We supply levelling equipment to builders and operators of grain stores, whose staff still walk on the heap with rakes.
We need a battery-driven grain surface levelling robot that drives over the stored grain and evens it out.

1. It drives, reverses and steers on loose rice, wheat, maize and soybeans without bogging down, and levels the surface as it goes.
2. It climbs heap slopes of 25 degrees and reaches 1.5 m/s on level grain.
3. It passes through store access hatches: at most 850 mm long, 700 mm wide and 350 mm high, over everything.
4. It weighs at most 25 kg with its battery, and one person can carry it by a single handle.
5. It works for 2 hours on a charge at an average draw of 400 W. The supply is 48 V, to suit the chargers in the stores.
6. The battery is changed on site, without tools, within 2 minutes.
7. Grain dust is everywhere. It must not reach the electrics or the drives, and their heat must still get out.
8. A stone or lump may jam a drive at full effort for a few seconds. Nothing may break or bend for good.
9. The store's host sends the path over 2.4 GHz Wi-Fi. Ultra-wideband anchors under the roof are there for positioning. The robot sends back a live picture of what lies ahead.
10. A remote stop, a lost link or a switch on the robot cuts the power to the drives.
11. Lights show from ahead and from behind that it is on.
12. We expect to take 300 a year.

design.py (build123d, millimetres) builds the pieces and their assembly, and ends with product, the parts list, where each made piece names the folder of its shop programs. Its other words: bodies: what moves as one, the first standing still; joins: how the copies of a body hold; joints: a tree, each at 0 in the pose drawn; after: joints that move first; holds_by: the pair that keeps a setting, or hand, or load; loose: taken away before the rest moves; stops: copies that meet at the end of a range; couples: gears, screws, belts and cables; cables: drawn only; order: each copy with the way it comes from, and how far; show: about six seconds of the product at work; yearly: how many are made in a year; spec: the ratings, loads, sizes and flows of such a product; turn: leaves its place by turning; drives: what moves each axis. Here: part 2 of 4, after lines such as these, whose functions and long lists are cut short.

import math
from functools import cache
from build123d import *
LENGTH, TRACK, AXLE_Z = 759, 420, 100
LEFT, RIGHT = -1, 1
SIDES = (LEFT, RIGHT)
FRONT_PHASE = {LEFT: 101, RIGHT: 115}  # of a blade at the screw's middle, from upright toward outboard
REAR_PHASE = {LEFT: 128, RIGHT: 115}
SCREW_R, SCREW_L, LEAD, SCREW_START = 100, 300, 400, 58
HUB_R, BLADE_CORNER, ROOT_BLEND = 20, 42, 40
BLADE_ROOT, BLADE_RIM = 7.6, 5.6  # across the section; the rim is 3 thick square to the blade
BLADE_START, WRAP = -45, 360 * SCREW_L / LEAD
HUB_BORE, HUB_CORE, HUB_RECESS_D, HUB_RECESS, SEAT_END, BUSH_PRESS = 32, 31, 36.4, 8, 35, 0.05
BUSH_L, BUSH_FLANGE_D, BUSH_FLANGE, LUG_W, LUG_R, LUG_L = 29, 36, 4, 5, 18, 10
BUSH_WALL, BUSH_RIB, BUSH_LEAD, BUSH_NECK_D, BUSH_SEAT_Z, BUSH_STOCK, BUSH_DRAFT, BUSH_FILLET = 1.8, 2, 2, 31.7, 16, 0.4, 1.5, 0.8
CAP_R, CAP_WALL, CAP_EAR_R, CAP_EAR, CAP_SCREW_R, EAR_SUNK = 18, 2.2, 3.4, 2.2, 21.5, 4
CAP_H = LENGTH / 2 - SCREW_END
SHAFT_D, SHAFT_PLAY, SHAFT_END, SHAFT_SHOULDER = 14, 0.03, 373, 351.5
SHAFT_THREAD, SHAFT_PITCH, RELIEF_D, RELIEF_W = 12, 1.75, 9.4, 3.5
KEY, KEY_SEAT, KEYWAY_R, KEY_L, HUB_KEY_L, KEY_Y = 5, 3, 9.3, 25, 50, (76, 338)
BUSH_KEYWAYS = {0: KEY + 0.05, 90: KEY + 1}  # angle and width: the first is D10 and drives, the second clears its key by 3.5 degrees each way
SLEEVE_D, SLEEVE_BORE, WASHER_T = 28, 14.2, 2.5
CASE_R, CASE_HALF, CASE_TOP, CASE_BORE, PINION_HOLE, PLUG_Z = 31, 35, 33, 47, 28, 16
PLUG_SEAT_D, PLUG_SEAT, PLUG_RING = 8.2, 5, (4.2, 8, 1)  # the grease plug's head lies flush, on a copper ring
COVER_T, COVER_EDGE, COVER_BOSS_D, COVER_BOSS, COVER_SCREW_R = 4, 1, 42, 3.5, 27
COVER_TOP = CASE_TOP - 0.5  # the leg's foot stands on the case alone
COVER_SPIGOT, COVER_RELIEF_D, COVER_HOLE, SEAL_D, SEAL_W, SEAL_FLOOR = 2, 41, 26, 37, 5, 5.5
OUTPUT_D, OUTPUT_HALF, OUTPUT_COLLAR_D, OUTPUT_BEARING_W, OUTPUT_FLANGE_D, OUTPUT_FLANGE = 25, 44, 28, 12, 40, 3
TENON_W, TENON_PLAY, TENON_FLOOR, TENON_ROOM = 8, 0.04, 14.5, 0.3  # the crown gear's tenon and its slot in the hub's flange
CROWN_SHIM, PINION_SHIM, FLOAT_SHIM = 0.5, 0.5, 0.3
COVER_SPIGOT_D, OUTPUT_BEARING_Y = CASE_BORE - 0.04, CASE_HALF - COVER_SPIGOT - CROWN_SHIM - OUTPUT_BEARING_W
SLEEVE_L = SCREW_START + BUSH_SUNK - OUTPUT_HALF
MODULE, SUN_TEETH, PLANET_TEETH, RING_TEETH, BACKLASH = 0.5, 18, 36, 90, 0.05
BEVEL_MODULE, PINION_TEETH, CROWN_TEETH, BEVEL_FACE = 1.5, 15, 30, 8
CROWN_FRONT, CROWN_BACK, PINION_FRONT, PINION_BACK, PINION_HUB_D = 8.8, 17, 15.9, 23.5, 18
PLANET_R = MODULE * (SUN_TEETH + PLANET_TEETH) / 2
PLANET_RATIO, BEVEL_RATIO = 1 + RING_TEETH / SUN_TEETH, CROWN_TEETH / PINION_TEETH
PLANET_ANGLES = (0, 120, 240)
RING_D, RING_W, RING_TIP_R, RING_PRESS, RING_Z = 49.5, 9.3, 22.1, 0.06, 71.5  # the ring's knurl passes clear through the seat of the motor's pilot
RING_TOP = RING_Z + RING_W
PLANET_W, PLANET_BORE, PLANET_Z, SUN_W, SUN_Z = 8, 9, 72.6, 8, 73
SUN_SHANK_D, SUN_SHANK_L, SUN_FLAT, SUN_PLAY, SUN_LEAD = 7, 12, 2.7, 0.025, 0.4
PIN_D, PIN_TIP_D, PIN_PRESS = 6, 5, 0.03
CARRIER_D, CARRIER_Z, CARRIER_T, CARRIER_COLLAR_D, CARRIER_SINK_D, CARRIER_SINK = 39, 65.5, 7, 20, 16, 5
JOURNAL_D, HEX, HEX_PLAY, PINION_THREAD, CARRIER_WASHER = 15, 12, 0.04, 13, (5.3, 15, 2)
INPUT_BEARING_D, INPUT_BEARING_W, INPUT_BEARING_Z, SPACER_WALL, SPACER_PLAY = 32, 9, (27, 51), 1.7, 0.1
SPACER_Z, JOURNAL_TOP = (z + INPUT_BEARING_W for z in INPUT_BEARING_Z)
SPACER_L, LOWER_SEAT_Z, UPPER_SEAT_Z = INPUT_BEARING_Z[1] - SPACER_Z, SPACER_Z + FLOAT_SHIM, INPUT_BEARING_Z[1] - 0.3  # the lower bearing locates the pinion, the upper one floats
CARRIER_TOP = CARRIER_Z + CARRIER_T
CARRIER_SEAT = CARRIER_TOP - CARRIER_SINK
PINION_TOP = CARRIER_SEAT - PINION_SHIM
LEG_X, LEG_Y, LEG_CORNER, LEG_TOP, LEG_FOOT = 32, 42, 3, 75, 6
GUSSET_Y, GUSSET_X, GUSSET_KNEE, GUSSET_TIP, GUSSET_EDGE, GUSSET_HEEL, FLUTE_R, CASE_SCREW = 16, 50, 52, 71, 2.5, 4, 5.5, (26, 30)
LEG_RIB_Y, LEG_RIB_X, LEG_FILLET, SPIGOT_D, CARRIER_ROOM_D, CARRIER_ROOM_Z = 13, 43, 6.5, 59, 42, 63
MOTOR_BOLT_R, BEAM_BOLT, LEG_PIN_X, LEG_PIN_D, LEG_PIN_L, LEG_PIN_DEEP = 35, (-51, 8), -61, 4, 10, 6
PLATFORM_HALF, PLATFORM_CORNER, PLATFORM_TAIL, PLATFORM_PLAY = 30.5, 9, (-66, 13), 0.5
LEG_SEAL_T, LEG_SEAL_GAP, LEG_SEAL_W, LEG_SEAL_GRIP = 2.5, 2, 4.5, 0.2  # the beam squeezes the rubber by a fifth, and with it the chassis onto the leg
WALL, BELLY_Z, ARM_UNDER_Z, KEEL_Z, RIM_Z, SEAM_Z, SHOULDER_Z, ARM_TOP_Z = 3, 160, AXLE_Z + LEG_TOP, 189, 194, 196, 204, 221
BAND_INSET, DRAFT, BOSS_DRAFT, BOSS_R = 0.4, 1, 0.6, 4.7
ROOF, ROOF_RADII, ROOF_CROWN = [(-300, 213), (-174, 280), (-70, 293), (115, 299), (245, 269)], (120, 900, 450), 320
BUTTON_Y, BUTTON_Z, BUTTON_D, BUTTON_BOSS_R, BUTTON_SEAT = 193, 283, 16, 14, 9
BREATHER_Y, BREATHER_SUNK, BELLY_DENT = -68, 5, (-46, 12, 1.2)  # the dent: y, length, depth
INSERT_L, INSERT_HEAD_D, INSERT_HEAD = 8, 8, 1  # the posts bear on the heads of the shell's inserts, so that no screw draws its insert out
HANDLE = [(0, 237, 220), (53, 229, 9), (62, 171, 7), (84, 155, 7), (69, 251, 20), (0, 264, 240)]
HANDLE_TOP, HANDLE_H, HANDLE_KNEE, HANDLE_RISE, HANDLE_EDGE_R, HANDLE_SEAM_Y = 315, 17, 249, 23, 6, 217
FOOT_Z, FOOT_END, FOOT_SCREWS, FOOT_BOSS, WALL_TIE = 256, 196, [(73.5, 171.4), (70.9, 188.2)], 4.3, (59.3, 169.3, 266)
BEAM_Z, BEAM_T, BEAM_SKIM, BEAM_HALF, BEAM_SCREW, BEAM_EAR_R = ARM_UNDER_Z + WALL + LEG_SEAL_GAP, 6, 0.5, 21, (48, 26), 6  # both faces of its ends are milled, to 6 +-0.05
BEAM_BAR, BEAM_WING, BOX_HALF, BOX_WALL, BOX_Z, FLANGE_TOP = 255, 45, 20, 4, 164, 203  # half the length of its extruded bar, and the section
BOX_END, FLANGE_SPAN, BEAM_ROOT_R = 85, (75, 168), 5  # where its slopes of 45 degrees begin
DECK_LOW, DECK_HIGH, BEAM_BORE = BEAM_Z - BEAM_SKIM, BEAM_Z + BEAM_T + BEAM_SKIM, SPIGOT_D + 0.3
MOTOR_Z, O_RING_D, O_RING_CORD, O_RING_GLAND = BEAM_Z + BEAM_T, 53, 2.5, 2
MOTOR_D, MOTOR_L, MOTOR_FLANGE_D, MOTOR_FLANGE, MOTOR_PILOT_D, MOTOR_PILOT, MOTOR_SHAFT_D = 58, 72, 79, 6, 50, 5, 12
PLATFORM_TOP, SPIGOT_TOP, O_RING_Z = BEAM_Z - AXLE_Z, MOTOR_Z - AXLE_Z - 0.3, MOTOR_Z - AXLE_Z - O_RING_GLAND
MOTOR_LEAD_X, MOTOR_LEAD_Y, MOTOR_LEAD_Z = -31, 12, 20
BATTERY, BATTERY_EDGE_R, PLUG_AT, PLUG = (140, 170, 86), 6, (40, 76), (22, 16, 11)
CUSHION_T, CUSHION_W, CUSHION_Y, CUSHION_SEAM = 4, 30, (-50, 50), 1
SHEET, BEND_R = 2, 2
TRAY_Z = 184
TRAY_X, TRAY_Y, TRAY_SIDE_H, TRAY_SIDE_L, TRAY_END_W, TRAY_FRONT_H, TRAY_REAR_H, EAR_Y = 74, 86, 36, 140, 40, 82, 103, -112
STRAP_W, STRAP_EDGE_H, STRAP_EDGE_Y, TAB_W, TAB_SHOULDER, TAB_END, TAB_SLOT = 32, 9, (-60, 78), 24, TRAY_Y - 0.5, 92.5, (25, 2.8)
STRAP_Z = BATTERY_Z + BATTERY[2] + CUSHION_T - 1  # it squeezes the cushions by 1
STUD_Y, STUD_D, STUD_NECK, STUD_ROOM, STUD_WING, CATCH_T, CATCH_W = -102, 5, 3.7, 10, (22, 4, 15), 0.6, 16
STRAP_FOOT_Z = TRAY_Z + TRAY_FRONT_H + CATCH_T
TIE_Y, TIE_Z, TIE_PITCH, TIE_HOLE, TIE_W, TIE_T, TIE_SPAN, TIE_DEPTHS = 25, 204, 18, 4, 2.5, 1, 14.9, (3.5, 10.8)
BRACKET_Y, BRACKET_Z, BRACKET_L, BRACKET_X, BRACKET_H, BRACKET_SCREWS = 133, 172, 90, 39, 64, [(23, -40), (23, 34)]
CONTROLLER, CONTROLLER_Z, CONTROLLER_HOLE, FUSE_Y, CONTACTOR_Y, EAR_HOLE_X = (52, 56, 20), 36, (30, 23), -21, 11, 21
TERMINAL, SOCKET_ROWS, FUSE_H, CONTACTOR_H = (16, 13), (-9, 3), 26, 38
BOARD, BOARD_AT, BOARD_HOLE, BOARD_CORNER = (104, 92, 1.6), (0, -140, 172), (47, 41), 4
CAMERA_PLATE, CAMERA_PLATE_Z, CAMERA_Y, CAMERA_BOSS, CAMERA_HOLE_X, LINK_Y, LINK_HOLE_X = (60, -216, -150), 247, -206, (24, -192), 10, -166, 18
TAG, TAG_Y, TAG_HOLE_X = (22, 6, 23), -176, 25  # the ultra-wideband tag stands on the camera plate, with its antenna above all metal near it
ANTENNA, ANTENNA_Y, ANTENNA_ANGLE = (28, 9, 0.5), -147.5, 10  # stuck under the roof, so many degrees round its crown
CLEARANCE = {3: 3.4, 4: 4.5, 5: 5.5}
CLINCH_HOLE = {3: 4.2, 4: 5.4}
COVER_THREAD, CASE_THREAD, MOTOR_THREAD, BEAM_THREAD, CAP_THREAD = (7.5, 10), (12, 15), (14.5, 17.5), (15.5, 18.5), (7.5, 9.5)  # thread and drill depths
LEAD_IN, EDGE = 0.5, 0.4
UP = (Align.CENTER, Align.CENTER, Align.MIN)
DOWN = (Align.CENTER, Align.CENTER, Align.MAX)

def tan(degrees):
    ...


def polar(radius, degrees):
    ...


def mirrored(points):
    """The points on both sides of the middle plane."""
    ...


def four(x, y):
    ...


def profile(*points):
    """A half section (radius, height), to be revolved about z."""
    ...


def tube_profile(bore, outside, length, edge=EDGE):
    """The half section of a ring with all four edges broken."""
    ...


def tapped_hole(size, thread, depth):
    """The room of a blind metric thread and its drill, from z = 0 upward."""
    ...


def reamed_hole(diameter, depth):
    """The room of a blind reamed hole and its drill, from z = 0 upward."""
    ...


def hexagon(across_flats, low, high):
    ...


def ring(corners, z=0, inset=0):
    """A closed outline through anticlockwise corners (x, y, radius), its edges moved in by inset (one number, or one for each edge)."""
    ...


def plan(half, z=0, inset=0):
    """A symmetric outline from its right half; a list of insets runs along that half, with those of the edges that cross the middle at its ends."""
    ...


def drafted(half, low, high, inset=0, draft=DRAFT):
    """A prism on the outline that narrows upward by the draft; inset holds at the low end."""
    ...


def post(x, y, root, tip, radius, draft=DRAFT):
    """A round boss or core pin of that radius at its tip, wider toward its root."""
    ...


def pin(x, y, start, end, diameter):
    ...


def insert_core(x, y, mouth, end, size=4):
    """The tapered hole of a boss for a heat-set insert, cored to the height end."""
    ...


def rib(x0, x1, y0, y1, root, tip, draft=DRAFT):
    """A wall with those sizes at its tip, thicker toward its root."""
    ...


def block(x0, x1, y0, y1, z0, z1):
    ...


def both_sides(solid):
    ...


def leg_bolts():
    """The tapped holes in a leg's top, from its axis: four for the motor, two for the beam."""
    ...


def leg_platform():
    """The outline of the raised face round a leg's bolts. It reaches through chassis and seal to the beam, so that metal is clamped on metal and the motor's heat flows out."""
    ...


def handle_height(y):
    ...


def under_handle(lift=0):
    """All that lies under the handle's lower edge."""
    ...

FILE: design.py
def handle_body(wall=0):
    with BuildPart() as body:
        with BuildSketch(Plane.YZ) as side:
            Polygon((140, 240), (280, 240), (280, HANDLE_TOP - wall), (HANDLE_KNEE + wall / 5, HANDLE_TOP - wall), (140, handle_height(140) - 1.1 * wall), align=None)
            fillet(side.vertices().sort_by_distance((HANDLE_KNEE, HANDLE_TOP, 0))[0], 22 - wall)
        extrude(amount=100, both=True)
        add(drafted(HANDLE, FOOT_Z - 2, 320, wall, 0.6), mode=Mode.INTERSECT)
        if not wall:
            tops = faces().filter_by(lambda face: face.normal_at().Z > 0.5)
            walls = faces().filter_by(lambda face: abs(face.normal_at().Z) < 0.5)
            fillet([edge for edge in tops.edges() if edge in walls.edges()], HANDLE_EDGE_R)
    return body.part.solid()


def make_handle():
    ribs = [rib(x - 0.8, x + 0.8, 225, 270, 320, 297) for x in (-40, -20, 0, 20, 40)] + [rib(-90, 90, y - 0.8, y + 0.8, 320, handle_height(y) - 16) for y in (208, 222)]
    cores = [insert_core(x, y, FOOT_Z, 300) for x, y in mirrored(FOOT_SCREWS)]
    feet = [boss for (x, y), ahead in zip(FOOT_SCREWS, (10, FOOT_BOSS)) for boss in both_sides(rib(x - FOOT_BOSS, x + 10, y - ahead, y + FOOT_BOSS, 300, FOOT_Z, BOSS_DRAFT))]
    with BuildPart() as handle:
        add(handle_body())
        add(handle_body(WALL).cut(*ribs, *(foot.cut(*cores) for foot in feet)), mode=Mode.SUBTRACT)
        add(under_handle(), mode=Mode.SUBTRACT)
        add(block(-90, 90, HANDLE_SEAM_Y - 0.5, HANDLE_SEAM_Y + 0.5, handle_height(HANDLE_SEAM_Y) - 0.8, 320), mode=Mode.SUBTRACT)
    return handle.part


# Screws and shafts


def blade_stations():
    """(height, radius) of the blade's rim: straight in the middle, with a round corner at each end."""
    steps = (12, 26, 40, 53, 66, 78, 90)
    first = polar(BLADE_CORNER, steps[0])[0]
    corner = [(BLADE_CORNER * (1 - polar(BLADE_CORNER, a)[0] / first), SCREW_R - BLADE_CORNER + polar(BLADE_CORNER, a)[1]) for a in steps]
    middle = [(BLADE_CORNER + (SCREW_L - 2 * BLADE_CORNER) * k / 20, SCREW_R) for k in range(1, 20)]
    return [*corner, *middle, *((SCREW_L - z, r) for z, r in corner[::-1])]


def blade_angle(z):
    return BLADE_START + 360 * z / LEAD


def blade_section(z, radius):
    """The hub with its two blades, across the axis."""
    blend = Vector(math.sqrt((HUB_R + ROOT_BLEND) ** 2 - (BLADE_ROOT / 2 + ROOT_BLEND) ** 2), BLADE_ROOT / 2 + ROOT_BLEND)
    hub, root, rim = blend.normalized() * HUB_R, Vector(blend.X, BLADE_ROOT / 2), Vector(radius - BLADE_RIM / 2, BLADE_RIM / 2)
    hollow = blend + ((hub + root) / 2 - blend).normalized() * ROOT_BLEND
    under = lambda p: Vector(p.X, -p.Y)
    arc, line = Edge.make_three_point_arc, Edge.make_line
    half = [arc(under(hub), under(hollow), under(root)), line(under(root), under(rim)), arc(under(rim), (radius, 0), rim), line(rim, root), arc(root, hollow, hub), arc(hub, (0, HUB_R), (-hub.X, hub.Y))]
    return Wire([*half, *(edge.rotate(Axis.Z, 180) for edge in half)]).rotate(Axis.Z, blade_angle(z)).translate((0, 0, z))


@cache
def screw_body():
    with BuildPart() as body:
        loft([Face(blade_section(z, radius)) for z, radius in blade_stations()])
    return body.part.solid()


def screw_ends():
    """A frame at each end of the right-hand screw: x along the blades, z into the hub."""
    return [Plane((0, 0, z), x_dir=polar(1, blade_angle(z)), z_dir=(0, 0, way)) for z, way in ((0, 1), (SCREW_L, -1))]


@cache
def hub_core(stock=0):
    """The room in one half of the hub: recess, bushing seat with its lug grooves, and pockets for the cap's ears."""
    recess, shoulder, seat = HUB_RECESS_D / 2 - stock, HUB_RECESS - stock, HUB_BORE / 2 - stock
    with BuildPart() as room:
        revolve(profile((0, 0), (recess, 0), (recess, shoulder), (seat, shoulder), (seat, SEAT_END), (HUB_CORE / 2, SEAT_END), (HUB_CORE / 2, SCREW_L / 2), (0, SCREW_L / 2)), Axis.Z)
        Box(2 * LUG_R, LUG_W + 0.1, HUB_RECESS + LUG_L + 1, align=UP)
        with BuildSketch():
            SlotCenterToCenter(2 * CAP_SCREW_R, 2 * CAP_EAR_R + 0.4)
        extrude(amount=EAR_SUNK)
    return room.part.solid()


@cache
def make_right_auger():
    room = hub_core().fuse(*(Pos(x * CAP_SCREW_R, 0, EAR_SUNK) * tapped_hole(3, *CAP_THREAD) for x in SIDES))
    with BuildPart() as screw:
        add(screw_body())
        add(Solid.fuse(*(end.location * room for end in screw_ends())), mode=Mode.SUBTRACT)
    return screw.part


def make_left_auger():
    with BuildPart() as screw:
        add(make_right_auger())
        mirror(about=Plane.XZ, mode=Mode.REPLACE)
    return screw.part


@cache
def bushing_blank():
    """As die-cast: inner and outer tube, joined by ribs and the flange, with stock on the seat and in the bore."""
    neck, seat = BUSH_NECK_D / 2, HUB_BORE / 2 + BUSH_STOCK
    inner, outer, taper = SHAFT_D / 2 + BUSH_WALL, HUB_BORE / 2 - BUSH_WALL, (BUSH_L - BUSH_FLANGE) * tan(BUSH_DRAFT)
    pockets = Solid.revolve(profile((inner + taper, BUSH_FLANGE), (outer - taper, BUSH_FLANGE), (outer, BUSH_L), (inner, BUSH_L)), 360, Axis.Z)
    web = rib(-HUB_BORE / 2, 0, -BUSH_RIB / 2, BUSH_RIB / 2, 0, BUSH_L + 1, BUSH_DRAFT)
    key_boss = rib(0, HUB_BORE / 2, -KEY / 2 - BUSH_WALL, KEY / 2 + BUSH_WALL, 0, BUSH_L + 1, BUSH_DRAFT)
    with BuildPart() as bushing:
        outside = [(BUSH_FLANGE_D / 2, 0), (BUSH_FLANGE_D / 2, BUSH_FLANGE), (neck, BUSH_FLANGE), (neck, BUSH_SEAT_Z - 0.5), (seat, BUSH_SEAT_Z), (seat, BUSH_L)]
        revolve(profile((0, 0), *outside, (0, BUSH_L)), Axis.Z)
        with Locations((0, 0, BUSH_FLANGE)):  # lugs
            Box(2 * LUG_R - 0.6, LUG_W - 0.2, LUG_L, align=UP)
        cores = pockets.cut(*(part.rotate(Axis.Z, angle) for part in (web, key_boss) for angle in BUSH_KEYWAYS)).solids()
        add([core.fillet(BUSH_FILLET, core.edges().filter_by_position(Axis.Z, 0, BUSH_L - 1)) for core in cores], mode=Mode.SUBTRACT)
        add([post(0, 0, end, BUSH_L / 2, SHAFT_D / 2 - 2 * BUSH_STOCK, BUSH_DRAFT) for end in (0, BUSH_L)], mode=Mode.SUBTRACT)
    return bushing.part


def bushing_seat():
    """The turned seat, from the bushing's end."""
    r = (HUB_BORE + BUSH_PRESS) / 2
    return [(r - LEAD_IN, BUSH_L), (r, BUSH_L - BUSH_LEAD), (r, BUSH_SEAT_Z - 1)]


def make_bushing():
    """Serves at either end of a screw: at one its narrow keyway lies on the key, at the other its wide one, so that the two need not line up."""
    with BuildPart() as bushing:
        add(bushing_blank())
        revolve(profile(*bushing_seat(), (LUG_R, BUSH_SEAT_Z - 1), (LUG_R, BUSH_L)), Axis.Z, mode=Mode.SUBTRACT)
        with BuildSketch():
            Circle(SHAFT_D / 2)
            for angle, width in BUSH_KEYWAYS.items():
                Rectangle(KEYWAY_R, width, angle, align=(Align.MIN, Align.CENTER))
        extrude(amount=BUSH_L, mode=Mode.SUBTRACT)
    return bushing.part


def make_end_cap():
    with BuildPart() as cap:
        with BuildSketch(Plane.XY.offset(-EAR_SUNK)):
            SlotCenterToCenter(2 * CAP_SCREW_R, 2 * CAP_EAR_R)
            with PolarLocations(CAP_SCREW_R, 2):
                Circle(1.65, mode=Mode.SUBTRACT)
        extrude(amount=CAP_EAR)
        for wall, mode in ((0, Mode.ADD), (CAP_WALL, Mode.SUBTRACT)):
            with BuildSketch(Plane.XZ):
                Ellipse(CAP_R - wall, CAP_H - wall)
                Rectangle(CAP_R, CAP_H, align=Align.MIN, mode=Mode.INTERSECT)
                Polygon((0, -EAR_SUNK), (CAP_R - wall + 0.07, -EAR_SUNK), (CAP_R - wall, 0), (0, 0), align=None)
            revolve(axis=Axis.Z, mode=mode)
    return cap.part


def keyways(side):
    """(middle, length, angle) of each keyway in that side's shaft."""
    rear = side * (REAR_PHASE[side] - FRONT_PHASE[side])
    return [(0, HUB_KEY_L, 0), *((-y, KEY_L, 0) for y in KEY_Y), *((y, KEY_L, rear) for y in KEY_Y)]


def shaft(side):
    r, thread, relief = (SHAFT_D - SHAFT_PLAY) / 2, SHAFT_THREAD / 2, SHAFT_SHOULDER + RELIEF_W
    end = [(r, SHAFT_SHOULDER - 0.5), (r - 0.5, SHAFT_SHOULDER), (RELIEF_D / 2, SHAFT_SHOULDER), (RELIEF_D / 2, relief), (thread, relief), (thread, SHAFT_END - 1.2), (thread - 1.2, SHAFT_END), (0, SHAFT_END)]
    with BuildPart() as bar:
        revolve(profile(*((x, -z) for x, z in end[::-1]), *end), Axis.Z)
        for middle, length, angle in keyways(side):
            with BuildSketch(Plane((*polar(SHAFT_D / 2 - KEY_SEAT, angle), middle), x_dir=(0, 0, 1), z_dir=polar(1, angle))):
                SlotOverall(length, KEY)
            extrude(amount=KEY, mode=Mode.SUBTRACT)
    return bar.part


def make_left_shaft():
    return shaft(LEFT)


def make_right_shaft():
    return shaft(RIGHT)


def make_sleeve():
    with BuildPart() as sleeve:
        revolve(tube_profile(SLEEVE_BORE, SLEEVE_D, SLEEVE_L), Axis.Z)
    return sleeve.part


# Reducers: the origin lies on the shaft's axis, -x is inboard


def case_outline(top=CASE_TOP):
    """The U of case and covers, across the shaft."""
    with BuildSketch(mode=Mode.PRIVATE) as outline:
        Circle(CASE_R)
        Rectangle(2 * CASE_R, top, align=(Align.CENTER, Align.MIN))
    return outline.sketch


def compass(radius):
    return [polar(radius, a) for a in (0, 90, 180, 270)]


def make_reducer_case():
    r, seat, floor = CASE_BORE / 2, INPUT_BEARING_D / 2, INPUT_BEARING_Z[0]
    mouth = [(r, CASE_HALF - LEAD_IN), (r + LEAD_IN, CASE_HALF), (0, CASE_HALF)]
    with BuildPart() as case:
        extrude(Plane.XZ * case_outline(), CASE_HALF, both=True)
        add(Plane.XZ * Solid.revolve(profile(*((x, -z) for x, z in mouth[::-1]), *mouth), 360, Axis.Z), mode=Mode.SUBTRACT)  # seat of two 6005 bearings, H7
        revolve(profile((0, 0), (PINION_HOLE / 2, 0), (PINION_HOLE / 2, floor), (seat, floor), (seat, CASE_TOP - LEAD_IN), (seat + LEAD_IN, CASE_TOP), (0, CASE_TOP)), Axis.Z, mode=Mode.SUBTRACT)
        with Locations(*(Plane((x, y, CASE_TOP), z_dir=(0, 0, -1)) for x, y in four(*CASE_SCREW))):
            add(tapped_hole(5, *CASE_THREAD), mode=Mode.SUBTRACT)
        with Locations(*(Plane((x, way * CASE_HALF, z), z_dir=(0, -way, 0)) for way in SIDES for x, z in compass(COVER_SCREW_R))):
            add(tapped_hole(3, *COVER_THREAD), mode=Mode.SUBTRACT)
        with Locations(Plane((-CASE_R, 0, PLUG_Z), z_dir=(1, 0, 0))):  # M4 grease hole, with the seat of its sealing ring
            Cylinder(2, CASE_R - 8, align=UP, mode=Mode.SUBTRACT)
            Cylinder(PLUG_SEAT_D / 2, PLUG_SEAT, align=UP, mode=Mode.SUBTRACT)
    return case.part


def make_reducer_cover():
    spigot, top = COVER_SPIGOT_D / 2, COVER_T + COVER_BOSS
    with BuildPart() as cover:
        extrude(case_outline(COVER_TOP), COVER_T)
        chamfer(edges().group_by(Axis.Z)[-1], COVER_EDGE)
        revolve(profile((0, -COVER_SPIGOT), (spigot - LEAD_IN, -COVER_SPIGOT), (spigot, LEAD_IN - COVER_SPIGOT), (spigot, 0), (COVER_BOSS_D / 2, 0), (COVER_BOSS_D / 2, top), (0, top)), Axis.Z)
        bore = [(COVER_RELIEF_D / 2, -COVER_SPIGOT), (COVER_RELIEF_D / 2, 0), (SEAL_D / 2 + LEAD_IN, 0), (SEAL_D / 2, LEAD_IN), (SEAL_D / 2, SEAL_FLOOR), (COVER_HOLE / 2, SEAL_FLOOR), (COVER_HOLE / 2, top)]
        revolve(profile((0, -COVER_SPIGOT), *bore, (0, top)), Axis.Z, mode=Mode.SUBTRACT)  # seat of a 25 x 37 x 5 lip seal
        add([pin(x, y, 0, COVER_T, CLEARANCE[3]) for x, y in compass(COVER_SCREW_R)], mode=Mode.SUBTRACT)
    return cover.part


def make_output_hub():
    """The crown gear's thrust seats it on the flange; the journal alone centres it, and one slot takes its tenon."""
    r, bore, collar, flange, back = OUTPUT_D / 2, SHAFT_D / 2, OUTPUT_COLLAR_D / 2, OUTPUT_FLANGE_D / 2, CROWN_BACK + OUTPUT_FLANGE
    end = [(r, OUTPUT_HALF - 1), (r - LEAD_IN, OUTPUT_HALF), (bore + LEAD_IN, OUTPUT_HALF), (bore, OUTPUT_HALF - LEAD_IN)]
    middle = [(r, CROWN_BACK), (flange, CROWN_BACK), (flange, back), (collar, back), (collar, OUTPUT_BEARING_Y), (r, OUTPUT_BEARING_Y)]
    with BuildPart() as hub:
        revolve(profile(*((x, -z) for x, z in end[::-1]), *middle, *end), Axis.Z)  # 6005 seats, k5
        add([block(0, KEYWAY_R, -KEY / 2, KEY / 2, -OUTPUT_HALF, OUTPUT_HALF), block(-flange, -TENON_FLOOR, -TENON_W / 2, TENON_W / 2, CROWN_BACK, back)], mode=Mode.SUBTRACT)
    return hub.part


def spacer_sizes(seat):
    """Bore and outside of a spacer on that seat."""
    return seat + SPACER_PLAY, seat + SPACER_PLAY + 2 * SPACER_WALL


def make_gear_spacer():
    with BuildPart() as spacer:
        revolve(tube_profile(*spacer_sizes(OUTPUT_D), OUTPUT_BEARING_Y + CROWN_FRONT), Axis.Z)
    return spacer.part


def leg_plan():
    """The leg's outline from above: column, gusset and outer rib."""
    half = [(LEG_RIB_X, LEG_RIB_Y, LEG_CORNER - 1), (LEG_X, LEG_RIB_Y, LEG_FILLET), (LEG_X, LEG_Y, LEG_CORNER), (-LEG_X, LEG_Y, LEG_CORNER), (-LEG_X, GUSSET_Y, LEG_FILLET), (-GUSSET_TIP, GUSSET_Y, 0)]
    return [*half, *((x, -y, r) for x, y, r in half[::-1])]


def under_gusset(y=0, inset=0):
    """The outline of the room under the gusset, seen along the shaft."""
    reach = GUSSET_TIP - GUSSET_X + 4
    corners = [(-GUSSET_X - reach, CASE_TOP - 5, 0), (GUSSET_HEEL + 5 - GUSSET_X, CASE_TOP - 5, 0), (-GUSSET_X, CASE_TOP + GUSSET_HEEL, 0), (-GUSSET_X, GUSSET_KNEE, LEG_FILLET), (-GUSSET_X - reach, GUSSET_KNEE + reach, 0)]
    return Plane.XZ * ring(corners, -y, inset)


def make_leg():
    """Its top is an unbroken land, 2 wide at least, all round the chassis' opening."""
    top, seat, neck, flat = SPIGOT_TOP, INPUT_BEARING_D / 2, PINION_HOLE / 2, GUSSET_Y - GUSSET_EDGE
    flare = [(-GUSSET_Y - 1, -GUSSET_EDGE - 1), (-flat, 0), (flat, 0), (GUSSET_Y + 1, -GUSSET_EDGE - 1)]
    bore = [(seat + LEAD_IN, CASE_TOP), (seat, CASE_TOP + LEAD_IN), (seat, LOWER_SEAT_Z), (neck, LOWER_SEAT_Z), (neck, UPPER_SEAT_Z), (seat, UPPER_SEAT_Z), (seat, CARRIER_ROOM_Z - LEAD_IN), (seat + LEAD_IN, CARRIER_ROOM_Z)]
    bore += [(CARRIER_ROOM_D / 2, CARRIER_ROOM_Z), (CARRIER_ROOM_D / 2, RING_Z), (RING_D / 2, RING_Z), (RING_D / 2, RING_TOP)]
    bore += [(MOTOR_PILOT_D / 2, RING_TOP), (MOTOR_PILOT_D / 2, top - LEAD_IN), (MOTOR_PILOT_D / 2 + LEAD_IN, top)]
    with BuildPart() as leg:
        extrude(Face(ring(leg_plan(), CASE_TOP)), LEG_TOP - CASE_TOP)
        loft([Face(under_gusset(y, inset)) for y, inset in flare], ruled=True, mode=Mode.SUBTRACT)
        extrude(Face(ring(leg_platform(), LEG_TOP)), PLATFORM_TOP - LEG_TOP)
        spigot = [(SPIGOT_D / 2, LEG_TOP), (SPIGOT_D / 2, O_RING_Z - LEAD_IN), (SPIGOT_D / 2 - LEAD_IN, O_RING_Z), (O_RING_D / 2, O_RING_Z), (O_RING_D / 2, top)]
        revolve(profile((0, LEG_TOP), *spigot, (0, top)), Axis.Z)  # with the seat of a 53 x 2.5 O-ring
        revolve(profile((0, CASE_TOP), *bore, (0, top)), Axis.Z, mode=Mode.SUBTRACT)  # seats of two 6002 bearings, of the ring gear and of the motor's pilot, all H7
        with BuildSketch(Plane.XY.offset(CASE_TOP + LEG_FOOT)):
            with Locations(*four(CASE_SCREW[0] + 10, CASE_SCREW[1])):
                SlotCenterToCenter(20, 2 * FLUTE_R)
        extrude(amount=LEG_TOP, mode=Mode.SUBTRACT)
        add([pin(x, y, CASE_TOP, CASE_TOP + LEG_FOOT, CLEARANCE[5]) for x, y in four(*CASE_SCREW)], mode=Mode.SUBTRACT)
        for bolts, thread in zip(leg_bolts(), (MOTOR_THREAD, BEAM_THREAD)):
            with Locations(*(Plane((x, y, PLATFORM_TOP), z_dir=(0, 0, -1)) for x, y in bolts)):
                add(tapped_hole(5, *thread), mode=Mode.SUBTRACT)
        with Locations(Plane((LEG_PIN_X, 0, PLATFORM_TOP), z_dir=(0, 0, -1))):
            add(reamed_hole(LEG_PIN_D, LEG_PIN_DEEP), mode=Mode.SUBTRACT)
    return leg.part


def make_bearing_spacer():
    with BuildPart() as spacer:
        revolve(tube_profile(*spacer_sizes(JOURNAL_D), SPACER_L), Axis.Z)
    return spacer.part


def carrier_profile():
    collar, disc = CARRIER_COLLAR_D / 2, CARRIER_D / 2
    return [(collar - LEAD_IN, JOURNAL_TOP), (collar, JOURNAL_TOP + LEAD_IN), (collar, CARRIER_Z), (disc - LEAD_IN, CARRIER_Z), (disc, CARRIER_Z + LEAD_IN), (disc, CARRIER_TOP)]


def make_carrier():
    """Slides onto the pinion's hexagon; its screw clamps the inner rings of both bearings."""
    with BuildPart() as carrier:
        revolve(profile((0, JOURNAL_TOP), *carrier_profile(), (0, CARRIER_TOP)), Axis.Z)
        add([hexagon(HEX + HEX_PLAY, JOURNAL_TOP, CARRIER_TOP), pin(0, 0, CARRIER_SEAT, CARRIER_TOP, CARRIER_SINK_D)], mode=Mode.SUBTRACT)
        add([pin(*polar(PLANET_R, a), CARRIER_Z, CARRIER_TOP, PIN_TIP_D) for a in PLANET_ANGLES], mode=Mode.SUBTRACT)
    return carrier.part


def planet_pin_profile():
    """It has no head: the motor's end plate keeps the planets on."""
    tip, race = (PIN_TIP_D + PIN_PRESS) / 2, PIN_D / 2
    points = [(tip - 0.3, 0.3 - CARRIER_T), (tip, 0.8 - CARRIER_T), (tip, 0), (race, 0), (race, PLANET_W - EDGE), (race - EDGE, PLANET_W)]
    return [(0, 0.3 - CARRIER_T), *points, (0, PLANET_W)]


def make_planet_pin():
    with BuildPart() as stud:
        revolve(profile(*planet_pin_profile()), Axis.Z)
    return stud.part


def half_tooth(module, teeth, radius, thinner):
    """Half the angle of a 20 degree involute tooth at that radius."""
    pitch = module * teeth / 2
    involute = lambda angle: math.tan(angle) - angle
    pressure = math.acos(min(1, pitch * math.cos(math.radians(20)) / radius))
    return math.degrees(math.pi / 2 / teeth - thinner / 2 / pitch + involute(math.radians(20)) - involute(pressure))


def spur_outline(teeth, radii, thinner):
    """The corners of a spur gear with a tooth on +x, its flanks taken at those radii."""
    flank = [(r, half_tooth(MODULE, teeth, r, thinner)) for r in radii]
    return [polar(r, 360 * k / teeth + way * half) for k in range(teeth) for way in SIDES for r, half in flank[::-way]]


def spur_face(teeth):
    pitch = MODULE * teeth / 2
    points = spur_outline(teeth, [pitch + MODULE * h for h in (-1.25, -0.5, 0.2, 1)], BACKLASH)
    edges = []
    for k in range(0, len(points), 8):
        p = (points + points)[k : k + 9]
        edges += [Edge.make_line(*p[0:2]), Edge.make_three_point_arc(*p[1:4]), Edge.make_line(*p[3:5]), Edge.make_three_point_arc(*p[4:7]), Edge.make_line(*p[6:8]), Edge.make_line(*p[7:9])]
    return Face(Wire(edges))


def make_planet_gear():
    with BuildPart() as gear:
        extrude(spur_face(PLANET_TEETH), PLANET_W)
        Cylinder(PLANET_BORE / 2, PLANET_W, align=UP, mode=Mode.SUBTRACT)  # race of a K6x9x8 needle cage
    return gear.part


def sun_profile():
    tip, shank, end = MODULE * (SUN_TEETH + 2) / 2, (SUN_SHANK_D - SUN_PLAY) / 2, SUN_W + SUN_SHANK_L
    return [(shank - LEAD_IN, end), (shank, end - 1), (shank, SUN_W), (tip, SUN_W), (tip, SUN_LEAD), (tip - SUN_LEAD, 0)]

def make_sun_gear():
    """Its flatted shank is bonded into the motor's hollow shaft."""
    with BuildPart() as gear:
        extrude(spur_face(SUN_TEETH), SUN_W)
        revolve(profile((0, SUN_W + SUN_SHANK_L), *sun_profile()[:3], (0, SUN_W)), Axis.Z)
        add(block(SUN_FLAT, SUN_SHANK_D, -SUN_SHANK_D, SUN_SHANK_D, SUN_W, SUN_W + SUN_SHANK_L), mode=Mode.SUBTRACT)
        (tip, lead), foot = sun_profile()[-2:]
        revolve(profile(foot, (tip + 1, 0), (tip + 1, lead + 1)), Axis.Z, mode=Mode.SUBTRACT)  # lead-in
    return gear.part


def ring_teeth():
    pitch = MODULE * RING_TEETH / 2
    return spur_outline(RING_TEETH, (RING_TIP_R, pitch + 0.2 * MODULE, pitch + 1.25 * MODULE), -BACKLASH)


def make_ring_gear():
    r = (RING_D + RING_PRESS) / 2
    with BuildPart() as gear:
        revolve(profile((0, 0), (r - LEAD_IN, 0), (r, LEAD_IN), (r, RING_W), (0, RING_W)), Axis.Z)  # knurled, so that it holds in the warm leg
        extrude(Face(Wire.make_polygon(ring_teeth())), RING_W, mode=Mode.SUBTRACT)
    return gear.part


def bevel_gear(teeth, mate, front, back):
    """A straight bevel gear with its apex at the origin and a tooth on +x."""
    cone, length = math.atan2(teeth, mate), BEVEL_MODULE * math.hypot(teeth, mate) / 2
    cos, sin, pitch = math.cos(cone), math.sin(cone), BEVEL_MODULE * teeth / 2
    at = lambda rise, share=1: ((pitch + rise * cos) * share, (length * cos - rise * sin) * share)
    rises = [BEVEL_MODULE * h for h in (-1.25, -0.5, 0, 0.5, 1)]
    flank = [(at(h)[0] / at(h)[1], half_tooth(BEVEL_MODULE, teeth / cos, pitch / cos + h, 0.08) / cos) for h in rises]
    end = back + 1
    star = [(*polar(slope * end, 360 * k / teeth + way * half), end) for k in range(teeth) for way in SIDES for slope, half in flank[::-way]]
    toe = 1 - BEVEL_FACE / length
    heel, root = at((length * cos - back) / sin), at((length * cos - front / toe) / sin, toe)
    with BuildPart() as gear:
        add(Solid(Shell([Face(Wire.make_polygon(star)), *(Face(Wire.make_polygon([(0, 0, 0), b, a])) for a, b in zip(star, star[1:] + star[:1]))])))
        revolve(profile((0, front), root, at(rises[-1] + 0.2, toe), at(rises[-1] + 0.2), heel, (0, back)), Axis.Z, mode=Mode.INTERSECT)
    return gear.part.solid()


def make_bevel_pinion():
    """One piece with its shank: 6002 seats, k5, and a hexagon for the carrier."""
    r, shoulder, low, high = JOURNAL_D / 2, PINION_HUB_D / 2, INPUT_BEARING_Z[0] - PINION_SHIM, JOURNAL_TOP - PINION_SHIM
    with BuildPart() as gear:
        add(bevel_gear(PINION_TEETH, CROWN_TEETH, PINION_FRONT, PINION_BACK))
        revolve(profile((0, PINION_BACK), (shoulder, PINION_BACK), (shoulder, low), (r, low), (r, high - 1), (r - LEAD_IN, high), (0, high)), Axis.Z)
        add(hexagon(HEX, high, PINION_TOP))
        with Locations(Plane((0, 0, PINION_TOP), z_dir=(0, 0, -1))):
            add(tapped_hole(5, PINION_THREAD, PINION_THREAD + 3), mode=Mode.SUBTRACT)
    return gear.part


def make_crown_gear():
    with BuildPart() as gear:
        add(bevel_gear(CROWN_TEETH, PINION_TEETH, CROWN_FRONT, CROWN_BACK))
        half = (TENON_W - TENON_PLAY) / 2
        add(block(2 * TENON_ROOM - OUTPUT_FLANGE_D / 2, -TENON_FLOOR - TENON_ROOM, -half, half, CROWN_BACK, CROWN_BACK + OUTPUT_FLANGE - TENON_ROOM))
        add(pin(0, 0, 0, CROWN_BACK, OUTPUT_D), mode=Mode.SUBTRACT)
    return gear.part


def make_motor_seal():
    with BuildPart() as seal:
        Torus((O_RING_D + O_RING_CORD) / 2, O_RING_CORD / 2)
    return seal.part


def make_motor():
    r, flange, pilot = MOTOR_D / 2, MOTOR_FLANGE_D / 2, MOTOR_PILOT_D / 2 - 0.02
    outside = [(pilot - LEAD_IN, -MOTOR_PILOT), (pilot, LEAD_IN - MOTOR_PILOT), (pilot, 0), (flange, 0), (flange, MOTOR_FLANGE), (r, MOTOR_FLANGE), (r, MOTOR_L - 2), (r - 2, MOTOR_L)]
    bore = MOTOR_SHAFT_D / 2 + 0.05
    inside = [(bore, MOTOR_L), (bore, MOTOR_L - 13.9), (15.5, MOTOR_L - 13.9), (15.5, 9.9), (bore, 9.9), (bore, -MOTOR_PILOT)]
    with BuildPart() as motor:
        revolve(profile(*outside, *inside), Axis.Z)
        add([pin(x, y, 0, MOTOR_FLANGE, CLEARANCE[5]) for x, y in compass(MOTOR_BOLT_R)], mode=Mode.SUBTRACT)
        with Locations(*(Plane((MOTOR_LEAD_X, way * MOTOR_LEAD_Y, MOTOR_LEAD_Z), z_dir=(1, 0, 0)) for way in SIDES)):  # sockets for the phases, and for Hall sensors and thermistor
            Cylinder(5.5, 9, align=UP)
    return motor.part


def make_rotor():
    r, bore, depth = MOTOR_SHAFT_D / 2, SUN_SHANK_D / 2, SUN_SHANK_L + 1 - MOTOR_PILOT
    with BuildPart() as rotor:
        socket = [(0, depth), (bore, depth), (bore, -MOTOR_PILOT), (r, -MOTOR_PILOT)]
        revolve(profile(*socket, (r, 10), (15, 10), (15, MOTOR_L - 14), (r, MOTOR_L - 14), (r, MOTOR_L - 0.5), (0, MOTOR_L - 0.5)), Axis.Z)
        add(block(SUN_FLAT + SUN_PLAY, bore + 0.5, -bore, bore, -MOTOR_PILOT, depth))  # the socket's flat
    return rotor.part


# Inside the hull


def beam_holes():
    """(x, y, diameter) of the beam's holes for bolts and dowels."""
    legs = mirrored([(TRACK / 2 + x, y, CLEARANCE[5]) for bolts in leg_bolts() for x, y in bolts])
    return legs + mirrored([(TRACK / 2 + LEG_PIN_X, 0, LEG_PIN_D + 0.1)]) + [(x, y, CLEARANCE[4]) for x, y in four(*BEAM_SCREW)]


def whole(quarter):
    """The corners of an outline that is symmetric both ways, from those of its first quarter."""
    half = [*((x, -y, r) for x, y, r in quarter[::-1] if y), *quarter]
    return [*half, *((-x, -y, r) for x, y, r in half)]


def beam_section():
    """Outline and void of the extrusion, as (y, z, corner radius): a deck with a box under it and two flanges on it."""
    inner = BOX_HALF - BOX_WALL
    half = [(BOX_HALF, BOX_Z, 0.5), (BOX_HALF, DECK_LOW, 0.5), (BEAM_WING, DECK_LOW, 0.5), (BEAM_WING, DECK_HIGH, 0.5), (BOX_HALF, DECK_HIGH, 0.5), (BOX_HALF, FLANGE_TOP, 1), (inner, FLANGE_TOP, 1), (inner, DECK_HIGH, 1)]
    return plan(half), plan([(inner, BOX_Z + BOX_WALL, 1), (inner, DECK_LOW, 1)])


def beam_plan(ears=True):
    """The corners of the beam from above: its ends cover the legs' seals, and four ears take the tray's screws."""
    tip, corner, (x, y) = (PLATFORM_HALF + LEG_SEAL_W) * math.sqrt(2), PLATFORM_CORNER + LEG_SEAL_W, BEAM_SCREW
    reach = y + BEAM_EAR_R * math.sqrt(2) - BEAM_HALF
    ear = [(x + reach, BEAM_HALF, 10), (x, BEAM_HALF + reach, BEAM_EAR_R), (x - reach, BEAM_HALF, 10)]
    return whole([(TRACK / 2 + tip, 0, corner), (TRACK / 2, tip, corner), (TRACK / 2 - tip + BEAM_HALF, BEAM_HALF, 20), *(ear if ears else [])])


def beam_side():
    """The beam from ahead: the box is left under the battery and the flanges in the arms, and they overlap between."""
    end, rise, (inboard, outboard) = BEAM_BAR + 1, FLANGE_TOP + 1, FLANGE_SPAN
    under = [(BOX_END - 1, BOX_Z - 1, 0), (BOX_END + BEAM_Z - BOX_Z, BEAM_Z, BEAM_ROOT_R), (end, BEAM_Z, 0)]
    over = [(end, MOTOR_Z, 0), (outboard, MOTOR_Z, BEAM_ROOT_R), (outboard - rise + MOTOR_Z, rise, 0), (inboard + rise - TRAY_Z, rise, 0), (inboard, TRAY_Z, BEAM_ROOT_R)]
    return plan(under + over)


def make_beam():
    """Ties the legs together: a stalled screw's 49 N m rolls each by 0.6 degrees."""
    outline, void = beam_section()
    with BuildPart() as beam:
        extrude(Plane.YZ.offset(-BEAM_BAR) * Face(outline, [void]), 2 * BEAM_BAR, dir=(1, 0, 0))
        extrude(Plane.XZ.offset(BEAM_WING) * Face(beam_side()), 2 * BEAM_WING, dir=(0, 1, 0), mode=Mode.INTERSECT)
        extrude(Face(ring(beam_plan(), BOX_Z)), FLANGE_TOP - BOX_Z, dir=(0, 0, 1), mode=Mode.INTERSECT)
        add([pin(x, y, DECK_LOW, DECK_HIGH, diameter) for x, y, diameter in beam_holes() + mirrored([(TRACK / 2, 0, BEAM_BORE)])], mode=Mode.SUBTRACT)
    return beam.part


def folded(points, plane, width):
    """A bent strip of sheet whose middle runs through the points, drawn on the plane."""
    way = [(Vector(b) - Vector(a)).normalized() for a, b in zip(points, points[1:])]
    sides = []
    for hand in SIDES:
        across = [Vector(w.Y, -w.X) * -hand * SHEET / 2 for w in way]
        corners = [(Vector(points[0]) + across[0], 0)]
        corners += [(Vector(p) + a + b, BEND_R + SHEET * (hand * u.cross(v).Z < 0)) for p, a, b, u, v in zip(points[1:], across, across[1:], way, way[1:])]
        sides.append([*corners, (Vector(points[-1]) + across[-1], 0)])
    return Solid.extrude(plane.offset(-width / 2) * Face(ring([(p.X, p.Y, r) for p, r in sides[0] + sides[1][::-1]])), plane.z_dir * width)


def across(half):
    """A line's right half, completed from the left."""
    return [*((-x, z) for x, z in half[::-1]), *half]


def make_battery_tray():
    mid, ear, slot = SHEET / 2, TRAY_FRONT_H - SHEET / 2, STRAP_Z + SHEET - TRAY_Z
    with BuildPart() as tray:
        Box(2 * (TRAY_X - BEND_R), 2 * (TRAY_Y - BEND_R), SHEET, align=UP)
        add(folded(across([(TRAY_X + mid, mid), (TRAY_X + mid, TRAY_SIDE_H)]), Plane.XZ, TRAY_SIDE_L))
        add(folded([(EAR_Y, ear), (-TRAY_Y - mid, ear), *across([(TRAY_Y + mid, mid)]), (TRAY_Y + mid, TRAY_REAR_H)], Plane.YZ, TRAY_END_W))
        add([pin(x, y, 0, SHEET, CLEARANCE[4]) for x, y in four(*BEAM_SCREW)] + [pin(0, STUD_Y, ear - mid, ear + mid, STUD_ROOM)], mode=Mode.SUBTRACT)
        add(block(-TAB_SLOT[0] / 2, TAB_SLOT[0] / 2, TRAY_Y, TRAY_Y + SHEET, slot - TAB_SLOT[1], slot), mode=Mode.SUBTRACT)
        add([Plane.YZ * pin(y, TIE_Z - TRAY_Z + z, -TRAY_Y, TRAY_Y, TIE_HOLE) for y, z in four(TIE_Y, TIE_PITCH / 2)], mode=Mode.SUBTRACT)
    return tray.part


def cable_tie(depth):
    """Drawn tight through two holes of the tray's wall, round leads that stand out by depth."""
    with BuildPart() as tie:
        with BuildSketch(Plane.XZ):
            with Locations(((SHEET + depth) / 2, 0)):
                RectangleRounded(SHEET + depth + 2 * TIE_T, TIE_SPAN + 2 * TIE_T, 1.3)
                RectangleRounded(SHEET + depth, TIE_SPAN, 0.1, mode=Mode.SUBTRACT)
        extrude(amount=TIE_W / 2, both=True)
        with Locations((SHEET + depth + 2, 0, 4)):
            Box(3.6, 4.6, 4.4)
    return tie.part


def make_front_tie():
    return cable_tie(TIE_DEPTHS[0])


def make_rear_tie():
    return cable_tie(TIE_DEPTHS[1])


def make_battery_strap():
    """A channel over the cushions: its tab goes into the tray's rear wall, and one wing stud locks its foot."""
    mid, foot, (front, back) = SHEET / 2, STRAP_FOOT_Z - STRAP_Z, STRAP_EDGE_Y
    edge = STRAP_W / 2 + BEND_R + mid
    with BuildPart() as strap:
        add(folded([(EAR_Y, foot + mid), (-TRAY_Y - mid, foot + mid), (-TRAY_Y - mid, mid), (TAB_SHOULDER, mid)], Plane.YZ, STRAP_W))
        add(folded(across([(edge, mid), (edge, STRAP_EDGE_H)]), Plane.XZ.offset(-(front + back) / 2), back - front))
        add(block(-TAB_W / 2, TAB_W / 2, TAB_SHOULDER, TAB_END, 0, SHEET))
        add(pin(0, STUD_Y, foot, foot + SHEET, CLEARANCE[5]), mode=Mode.SUBTRACT)
    return strap.part


def make_strap_stud():
    """Pushed in, its barb clicks under the catch; a quarter turn brings its flats between the jaws and frees it."""
    r, neck, groove, barb = STUD_D / 2, STUD_NECK / 2, -SHEET - 0.05, -2 * (SHEET + CATCH_T)
    length, width, height = STUD_WING
    with BuildPart() as stud:
        stem = [(1, barb - 3), (r, barb - 0.5), (r, barb), (neck, barb), (neck, barb + 1), (r, barb + 1), (r, groove - 0.75), (2, groove - 0.75), (2, groove), (r, groove), (r, 0)]
        revolve(profile((0, barb - 3), *stem, (7, 0), (7, 2), (6, 3), (0, 3)), Axis.Z)
        add([block(-r, r, way * neck, way * r, barb - 3, barb) for way in SIDES], mode=Mode.SUBTRACT)
        with BuildSketch(Plane.YZ), Locations((0, 1)):
            RectangleRounded(length, height - 1, 4, align=(Align.CENTER, Align.MIN))
        extrude(amount=width / 2, both=True)
    return stud.part


def make_stud_catch():
    """A spring clip that is pushed over the tray's ear, whose top face lies on z = 0."""
    mouth, back, gap = STUD_ROOM / 2 + 2, EAR_Y - STUD_Y - 1, SHEET - 0.04
    with BuildPart() as catch:
        with BuildSketch(Plane.YZ), Locations((mouth, -SHEET / 2)):
            for grow, mode in ((CATCH_T, Mode.ADD), (0, Mode.SUBTRACT)):
                SlotOverall(2 * (mouth - back + grow), gap + 2 * grow, mode=mode)
            Rectangle(mouth - back + 1, 2 * SHEET, align=(Align.MIN, Align.CENTER), mode=Mode.SUBTRACT)
        extrude(amount=CATCH_W / 2, both=True)
        add([pin(0, 0, -1, 1, STUD_ROOM), block(-STUD_NECK / 2 - 0.1, STUD_NECK / 2 + 0.1, -STUD_D, STUD_D, -2 * SHEET, -1)], mode=Mode.SUBTRACT)
    return catch.part


def make_lead_clip():
    """Stuck to the shell's wall on z = 0; two leads run through it along y."""
    with BuildPart() as clip:
        Box(16, 12, 1.2, align=UP)
        with BuildSketch(Plane.XZ), Locations((0, 3)):
            RectangleRounded(9.4, 6, 2)
            RectangleRounded(7, 3.6, 1, mode=Mode.SUBTRACT)
            with Locations((0, 2.4)):
                Rectangle(1.6, 2, mode=Mode.SUBTRACT)
        extrude(amount=3, both=True)
    return clip.part


def make_cushion():
    with BuildPart() as cushion:
        with BuildSketch():
            RectangleRounded(BATTERY[0] + 2 * CUSHION_T, BATTERY[2] + 2 * CUSHION_T, BATTERY_EDGE_R + CUSHION_T)
            RectangleRounded(BATTERY[0], BATTERY[2], BATTERY_EDGE_R, mode=Mode.SUBTRACT)
            Rectangle(CUSHION_SEAM, BATTERY[2], align=(Align.CENTER, Align.MAX), mode=Mode.SUBTRACT)
        extrude(amount=CUSHION_W)
    return cushion.part


def make_battery():
    with BuildPart() as pack:
        Box(*BATTERY, align=UP)
        fillet(edges().filter_by(Axis.Y), BATTERY_EDGE_R)
        with BuildSketch(Plane.XY.offset(BATTERY[2])):
            with Locations(*mirrored([(45, 0)])):  # finger grips
                RectangleRounded(20, 60, 6)
            with Locations(PLUG_AT):  # keyed socket
                Trapezoid(PLUG[0] - 2, PLUG[1] - 6, 75)
        extrude(amount=-12, mode=Mode.SUBTRACT)
    return pack.part


def make_battery_plug():
    with BuildPart() as plug:
        Box(*PLUG, align=UP)
        chamfer(edges().group_by(Axis.Z)[-1], 1)
        with BuildSketch():
            offset(Trapezoid(PLUG[0] - 2, PLUG[1] - 6, 75), 0.03, kind=Kind.INTERSECTION)  # grips in its socket
        extrude(amount=-11)
    return plug.part


def bracket_holes():
    """(x, y, diameter) of the holes in the controller bracket's foot."""
    return [(x, y, CLEARANCE[4]) for x, y in mirrored(BRACKET_SCREWS)] + [(side * EAR_HOLE_X, y, CLINCH_HOLE[4]) for y in (FUSE_Y, CONTACTOR_Y) for side in SIDES]


def make_controller_bracket():
    mid = SHEET / 2
    with BuildPart() as bracket:
        add(folded(across([(BRACKET_X - mid, mid), (BRACKET_X - mid, BRACKET_H)]), Plane.XZ, BRACKET_L))
        add([pin(x, y, 0, SHEET, d) for x, y, d in bracket_holes()], mode=Mode.SUBTRACT)
        add([Plane.YZ * pin(y, CONTROLLER_Z + z, -BRACKET_X, BRACKET_X, CLINCH_HOLE[3]) for y, z in four(*CONTROLLER_HOLE)], mode=Mode.SUBTRACT)
    return bracket.part


def make_controller():
    length, height, depth = CONTROLLER
    with BuildPart() as controller:
        with BuildSketch():
            RectangleRounded(length + 20, height, 3)
            with Locations(*four(*CONTROLLER_HOLE)):
                Circle(CLEARANCE[3] / 2, mode=Mode.SUBTRACT)
        extrude(amount=3)
        Box(length, height, depth, align=UP)
        with Locations((0, 0, depth)):
            with GridLocations(5, 1, 10, 1), Locations((0, 19)):  # fins
                Box(1.6, 18, 5, align=UP)
            with Locations(*((0, row) for row in SOCKET_ROWS)):  # sockets for motor, Hall sensors and bus
                Box(length - 10, 10, 3, align=UP)
        with Locations(*((way * TERMINAL[0], height / 2, TERMINAL[1]) for way in SIDES)):  # supply terminals
            Box(10, 2, 10)
    return controller.part


def eared(length, width, height):
    """A block with an ear for an M4 screw at each end."""
    with BuildPart() as body:
        with BuildSketch():
            SlotCenterToCenter(2 * EAR_HOLE_X, 11)
            with Locations(*mirrored([(EAR_HOLE_X, 0)])):
                Circle(CLEARANCE[4] / 2, mode=Mode.SUBTRACT)
        extrude(amount=3)
        with BuildSketch():
            RectangleRounded(length, width, 3)
        extrude(amount=height)
    return body.part


def make_fuse_block():
    with BuildPart() as fuses:
        add(eared(32, 18, FUSE_H - 6))
        add([pin(x, 0, FUSE_H - 6, FUSE_H, d) for x, d in ((-10, 7), (0, 4), (10, 7))])  # terminals
    return fuses.part


def make_contactor():
    with BuildPart() as contactor:
        add(eared(32, 30, CONTACTOR_H))
        add([pin(0, way * 8, CONTACTOR_H, CONTACTOR_H + 10, 7) for way in SIDES] + [block(6, 14, -4, 4, CONTACTOR_H, CONTACTOR_H + 4)])  # studs and coil socket
    return contactor.part


def make_control_board():
    with BuildPart() as board:
        with BuildSketch():
            RectangleRounded(*BOARD[:2], BOARD_CORNER)
            with Locations(*four(*BOARD_HOLE)):
                Circle(1.6, mode=Mode.SUBTRACT)
        extrude(amount=BOARD[2])
    return board.part


def make_camera_plate():
    width, front, back = CAMERA_PLATE
    with BuildPart() as plate:
        with BuildSketch():
            with Locations((0, (front + back) / 2)):
                RectangleRounded(width, back - front, 5)
            with Locations(*mirrored([CAMERA_BOSS, (CAMERA_HOLE_X, CAMERA_Y), (LINK_HOLE_X, LINK_Y), (TAG_HOLE_X, TAG_Y)])):
                Circle(CLEARANCE[3] / 2, mode=Mode.SUBTRACT)
            with Locations((0, LINK_Y - 20)):  # for the leads of camera and tag
                SlotOverall(20, 8, mode=Mode.SUBTRACT)
        extrude(amount=SHEET)
    return plate.part


def make_camera():
    with BuildPart() as camera:
        Box(28, 14, 22, align=UP)
        with Locations(Plane((0, -7, 12), z_dir=(0, -1, 0))):
            Cylinder(7, 8, align=UP)
        add(block(-4, 4, 7, 10, 13, 17))  # socket
        add([pin(side * CAMERA_HOLE_X, 0, 0, 6, 3) for side in SIDES], mode=Mode.SUBTRACT)
    return camera.part


def make_video_link():
    with BuildPart() as link:
        Box(44, 28, 14, align=DOWN)
        fillet(edges().filter_by(Axis.Z), 3)
        add([block(6, 18, -3, 3, -17, -14), block(-4, 4, -17, -14, -14, -10), block(22, 24, -2, 2, -9, -5)])  # sockets for the board's lead, the camera's and the antenna's
        add([pin(side * LINK_HOLE_X, 0, -6, 0, 3) for side in SIDES], mode=Mode.SUBTRACT)
    return link.part


def make_tag():
    """Its antenna lies along its top edge."""
    with BuildPart() as tag:
        with BuildSketch():
            SlotCenterToCenter(2 * TAG_HOLE_X, TAG[1] + 1)
            with Locations(*mirrored([(TAG_HOLE_X, 0)])):
                Circle(1.5, mode=Mode.SUBTRACT)
        extrude(amount=5)
        Box(*TAG, align=UP)
        add(block(2, 10, -12, 0, 7, 12))  # socket, over the plate's slot
    return tag.part


def make_antenna():
    """A film that takes the curve of the roof, about the crown's axis along y."""
    length, width, thick = ANTENNA
    r = ROOF_CROWN - WALL - 0.02
    with BuildPart() as film:
        with BuildSketch(Plane.XZ):
            Circle(r)
            Circle(r - thick, mode=Mode.SUBTRACT)
            Rectangle(length, r, align=(Align.CENTER, Align.MIN), mode=Mode.INTERSECT)
        extrude(amount=width / 2, both=True)
        add(block(-2, 2, -2, 2, r - 2.5, r - thick / 2))  # where its lead is soldered
    return film.part


BUTTON_L, BUTTON_TRAVEL = 38, 1.5


def make_button_body():
    r = BUTTON_D / 2
    with BuildPart() as body:
        revolve(profile((0, -BUTTON_L), (r - 1, -BUTTON_L), (r - 1, -18), (r, -18), (r, 0), (r + 1.5, 0), (r + 1.5, 1), (r, 2), (6, 2), (6, -6 - BUTTON_TRAVEL), (0, -6 - BUTTON_TRAVEL)), Axis.Z)
    return body.part


def make_button_plunger():
    with BuildPart() as plunger:
        revolve(profile((0, -6), (5.95, -6), (5.95, 1.6), (5.5, 2), (0, 2)), Axis.Z)
    return plunger.part


def make_breather():
    with BuildPart() as vent:
        revolve(profile((0, -BREATHER_SUNK), (7.5, -BREATHER_SUNK), (8.5, 1 - BREATHER_SUNK), (8.5, 0), (6, 0), (6, 11), (3, 11), (3, -2), (0, -2)), Axis.Z)
    return vent.part


def make_switch_nut():
    """Round, with four slots in its face: a tube wrench no wider than itself drives it."""
    with BuildPart() as ring_nut:
        revolve(tube_profile(BUTTON_D, BUTTON_D + 4, 4, 0.2), Axis.Z)
        with Locations((0, 0, 4)), PolarLocations(BUTTON_D / 2, 4):
            Box(6, 2.5, 1.5, align=DOWN, mode=Mode.SUBTRACT)
    return ring_nut.part


# Standard parts


def bolt(size, length, head, socket):
    """A screw with that head's half section; it is driven by a hexagon socket of that width, or by a cross."""
    r, top = size / 2, head[-1][1]
    with BuildPart() as screw:
        revolve(profile((0, -length), (0.76 * r, -length), (r, 0.24 * r - length), (r, 0), *head, (0, top)), Axis.Z)
        add(hexagon(socket, 0.45 * top, top) if socket else [block(-1.4, 1.4, -0.3, 0.3, 1, top), block(-0.3, 0.3, -1.4, 1.4, 1, top)], mode=Mode.SUBTRACT)
    return screw.part


def cap_screw(size, length):
    """ISO 4762."""
    r, socket = {3: (2.75, 2.5), 4: (3.5, 3), 5: (4.25, 4)}[size]
    return bolt(size, length, [(r, 0), (r, 0.9 * size), (r - 0.1 * size, size)], socket)


def button_screw(size, length):
    """ISO 7380."""
    r, height, socket = {3: (2.85, 1.65, 2), 4: (3.8, 2.2, 2.5), 5: (4.75, 2.75, 3)}[size]
    return bolt(size, length, [(r, 0), (r, 0.15 * height), (0.9 * r, 0.4 * height), (0.45 * r, height)], socket)


def pan_screw(size, length):
    """ISO 7045 M3, or the 2.9 tapping screw."""
    return bolt(size, length, [(2.75, 0), (2.75, 1.1), (1.7, 2.4)], None)


def nut(size, across_flats, height, collar=0):
    r, corner = across_flats / 2, across_flats / math.sqrt(3)
    with BuildPart() as body:
        revolve(profile((size / 2, 0), (r, 0), (corner + 0.1, 1.1), (corner + 0.1, height - 1.1), (r, height), (size / 2, height)), Axis.Z)
        add(hexagon(across_flats, 0, height), mode=Mode.INTERSECT)
        if collar:
            revolve(profile((size / 2, height), (0.94 * r, height), (0.8 * r, height + collar), (size / 2, height + collar)), Axis.Z)
    return body.part


def collar(bore, outside, low, high):
    """A plain ring: washer, insert, bearing ring or needle cage."""
    with BuildPart() as body:
        revolve(profile((bore / 2, low), (outside / 2, low), (outside / 2, high), (bore / 2, high)), Axis.Z)
    return body.part


def make_headed_insert():
    """M4, with its head's face on z = 0."""
    with BuildPart() as body:
        revolve(profile((2, -INSERT_L), (2.5, -INSERT_L), (2.5, -INSERT_HEAD), (INSERT_HEAD_D / 2, -INSERT_HEAD), (INSERT_HEAD_D / 2, 0), (2, 0)), Axis.Z)
    return body.part


def clinch_nut(size):
    r, height = {3: (3.15, 1.5), 4: (3.95, 2)}[size]
    with BuildPart() as body:
        revolve(profile((size / 2, -0.9), (CLINCH_HOLE[size] / 2, -0.9), (CLINCH_HOLE[size] / 2, 0), (r, 0), (r, height), (size / 2, height)), Axis.Z)
    return body.part


def dowel(diameter, length, edge=None):
    r, edge = diameter / 2, edge or diameter / 10
    with BuildPart() as body:
        revolve(profile((0, 0), (r - edge, 0), (r, edge), (r, length - edge), (r - edge, length), (0, length)), Axis.Z)
    return body.part


def parallel_key(width, length):
    """DIN 6885 A, lying along z with its underside on x = 0."""
    with BuildPart() as key:
        with BuildSketch(Plane.YZ):
            SlotOverall(length, width, rotation=90)
        extrude(amount=width)
    return key.part


def make_lip_seal():
    r, lip = SEAL_D / 2, OUTPUT_D / 2
    with BuildPart() as seal:
        revolve(profile((r, 0), (r, SEAL_W), (lip + 0.3, SEAL_W), (lip + 0.8, 3), (lip, 1.5), (lip + 1, 0.5), (lip + 2.2, 0.5), (lip + 2.2, SEAL_W - 1.4), (r - 1.4, SEAL_W - 1.4), (r - 1.4, 0)), Axis.Z)
    return seal.part


def make_stud_ring():
    """DIN 6799 4."""
    with BuildPart() as clip:
        add(collar(4, 9, 0, 0.7))
        Box(5, 3.3, 0.7, align=(Align.MIN, Align.CENTER, Align.MIN), mode=Mode.SUBTRACT)
    return clip.part


# Places


def on_shaft(side, y, angle, way=1):
    """A frame on that side's shaft: z along it, x at the angle from upright toward outboard."""
    up, out = polar(1, angle)
    return Plane((side * TRACK / 2, y, AXLE_Z), x_dir=(side * out, 0, up), z_dir=(0, way, 0)).location


def on_drive(side, z=0, angle=0):
    """A frame on that side's motor axis, x outboard and then turned by the angle."""
    return Location((side * TRACK / 2, 0, AXLE_Z + z), (0, 0, angle + 90 - 90 * side))


def key_angle(side, way=-1):
    """Of the keys in the front (-1) or rear (1) screw."""
    return (FRONT_PHASE if way < 0 else REAR_PHASE)[side] - WRAP / 2


def carrier_angle(side):
    return 90 - 180 / PINION_TEETH - BEVEL_RATIO * key_angle(side)


def on_sun(side, z):
    return on_drive(side, z, 180 / SUN_TEETH + PLANET_RATIO * carrier_angle(side))


def on_planets(side, z):
    turn = carrier_angle(side)
    return [on_drive(side, z) * Location((*polar(PLANET_R, turn + a), 0), (0, 0, turn * (1 - RING_TEETH / PLANET_TEETH))) for a in PLANET_ANGLES]


def on_cover(side, way, z=0):
    """A frame on the front (-1) or rear (1) face of that side's case, y up."""
    return Plane((side * TRACK / 2, way * (CASE_HALF + z), AXLE_Z), x_dir=(-way, 0, 0), z_dir=(0, way, 0)).location
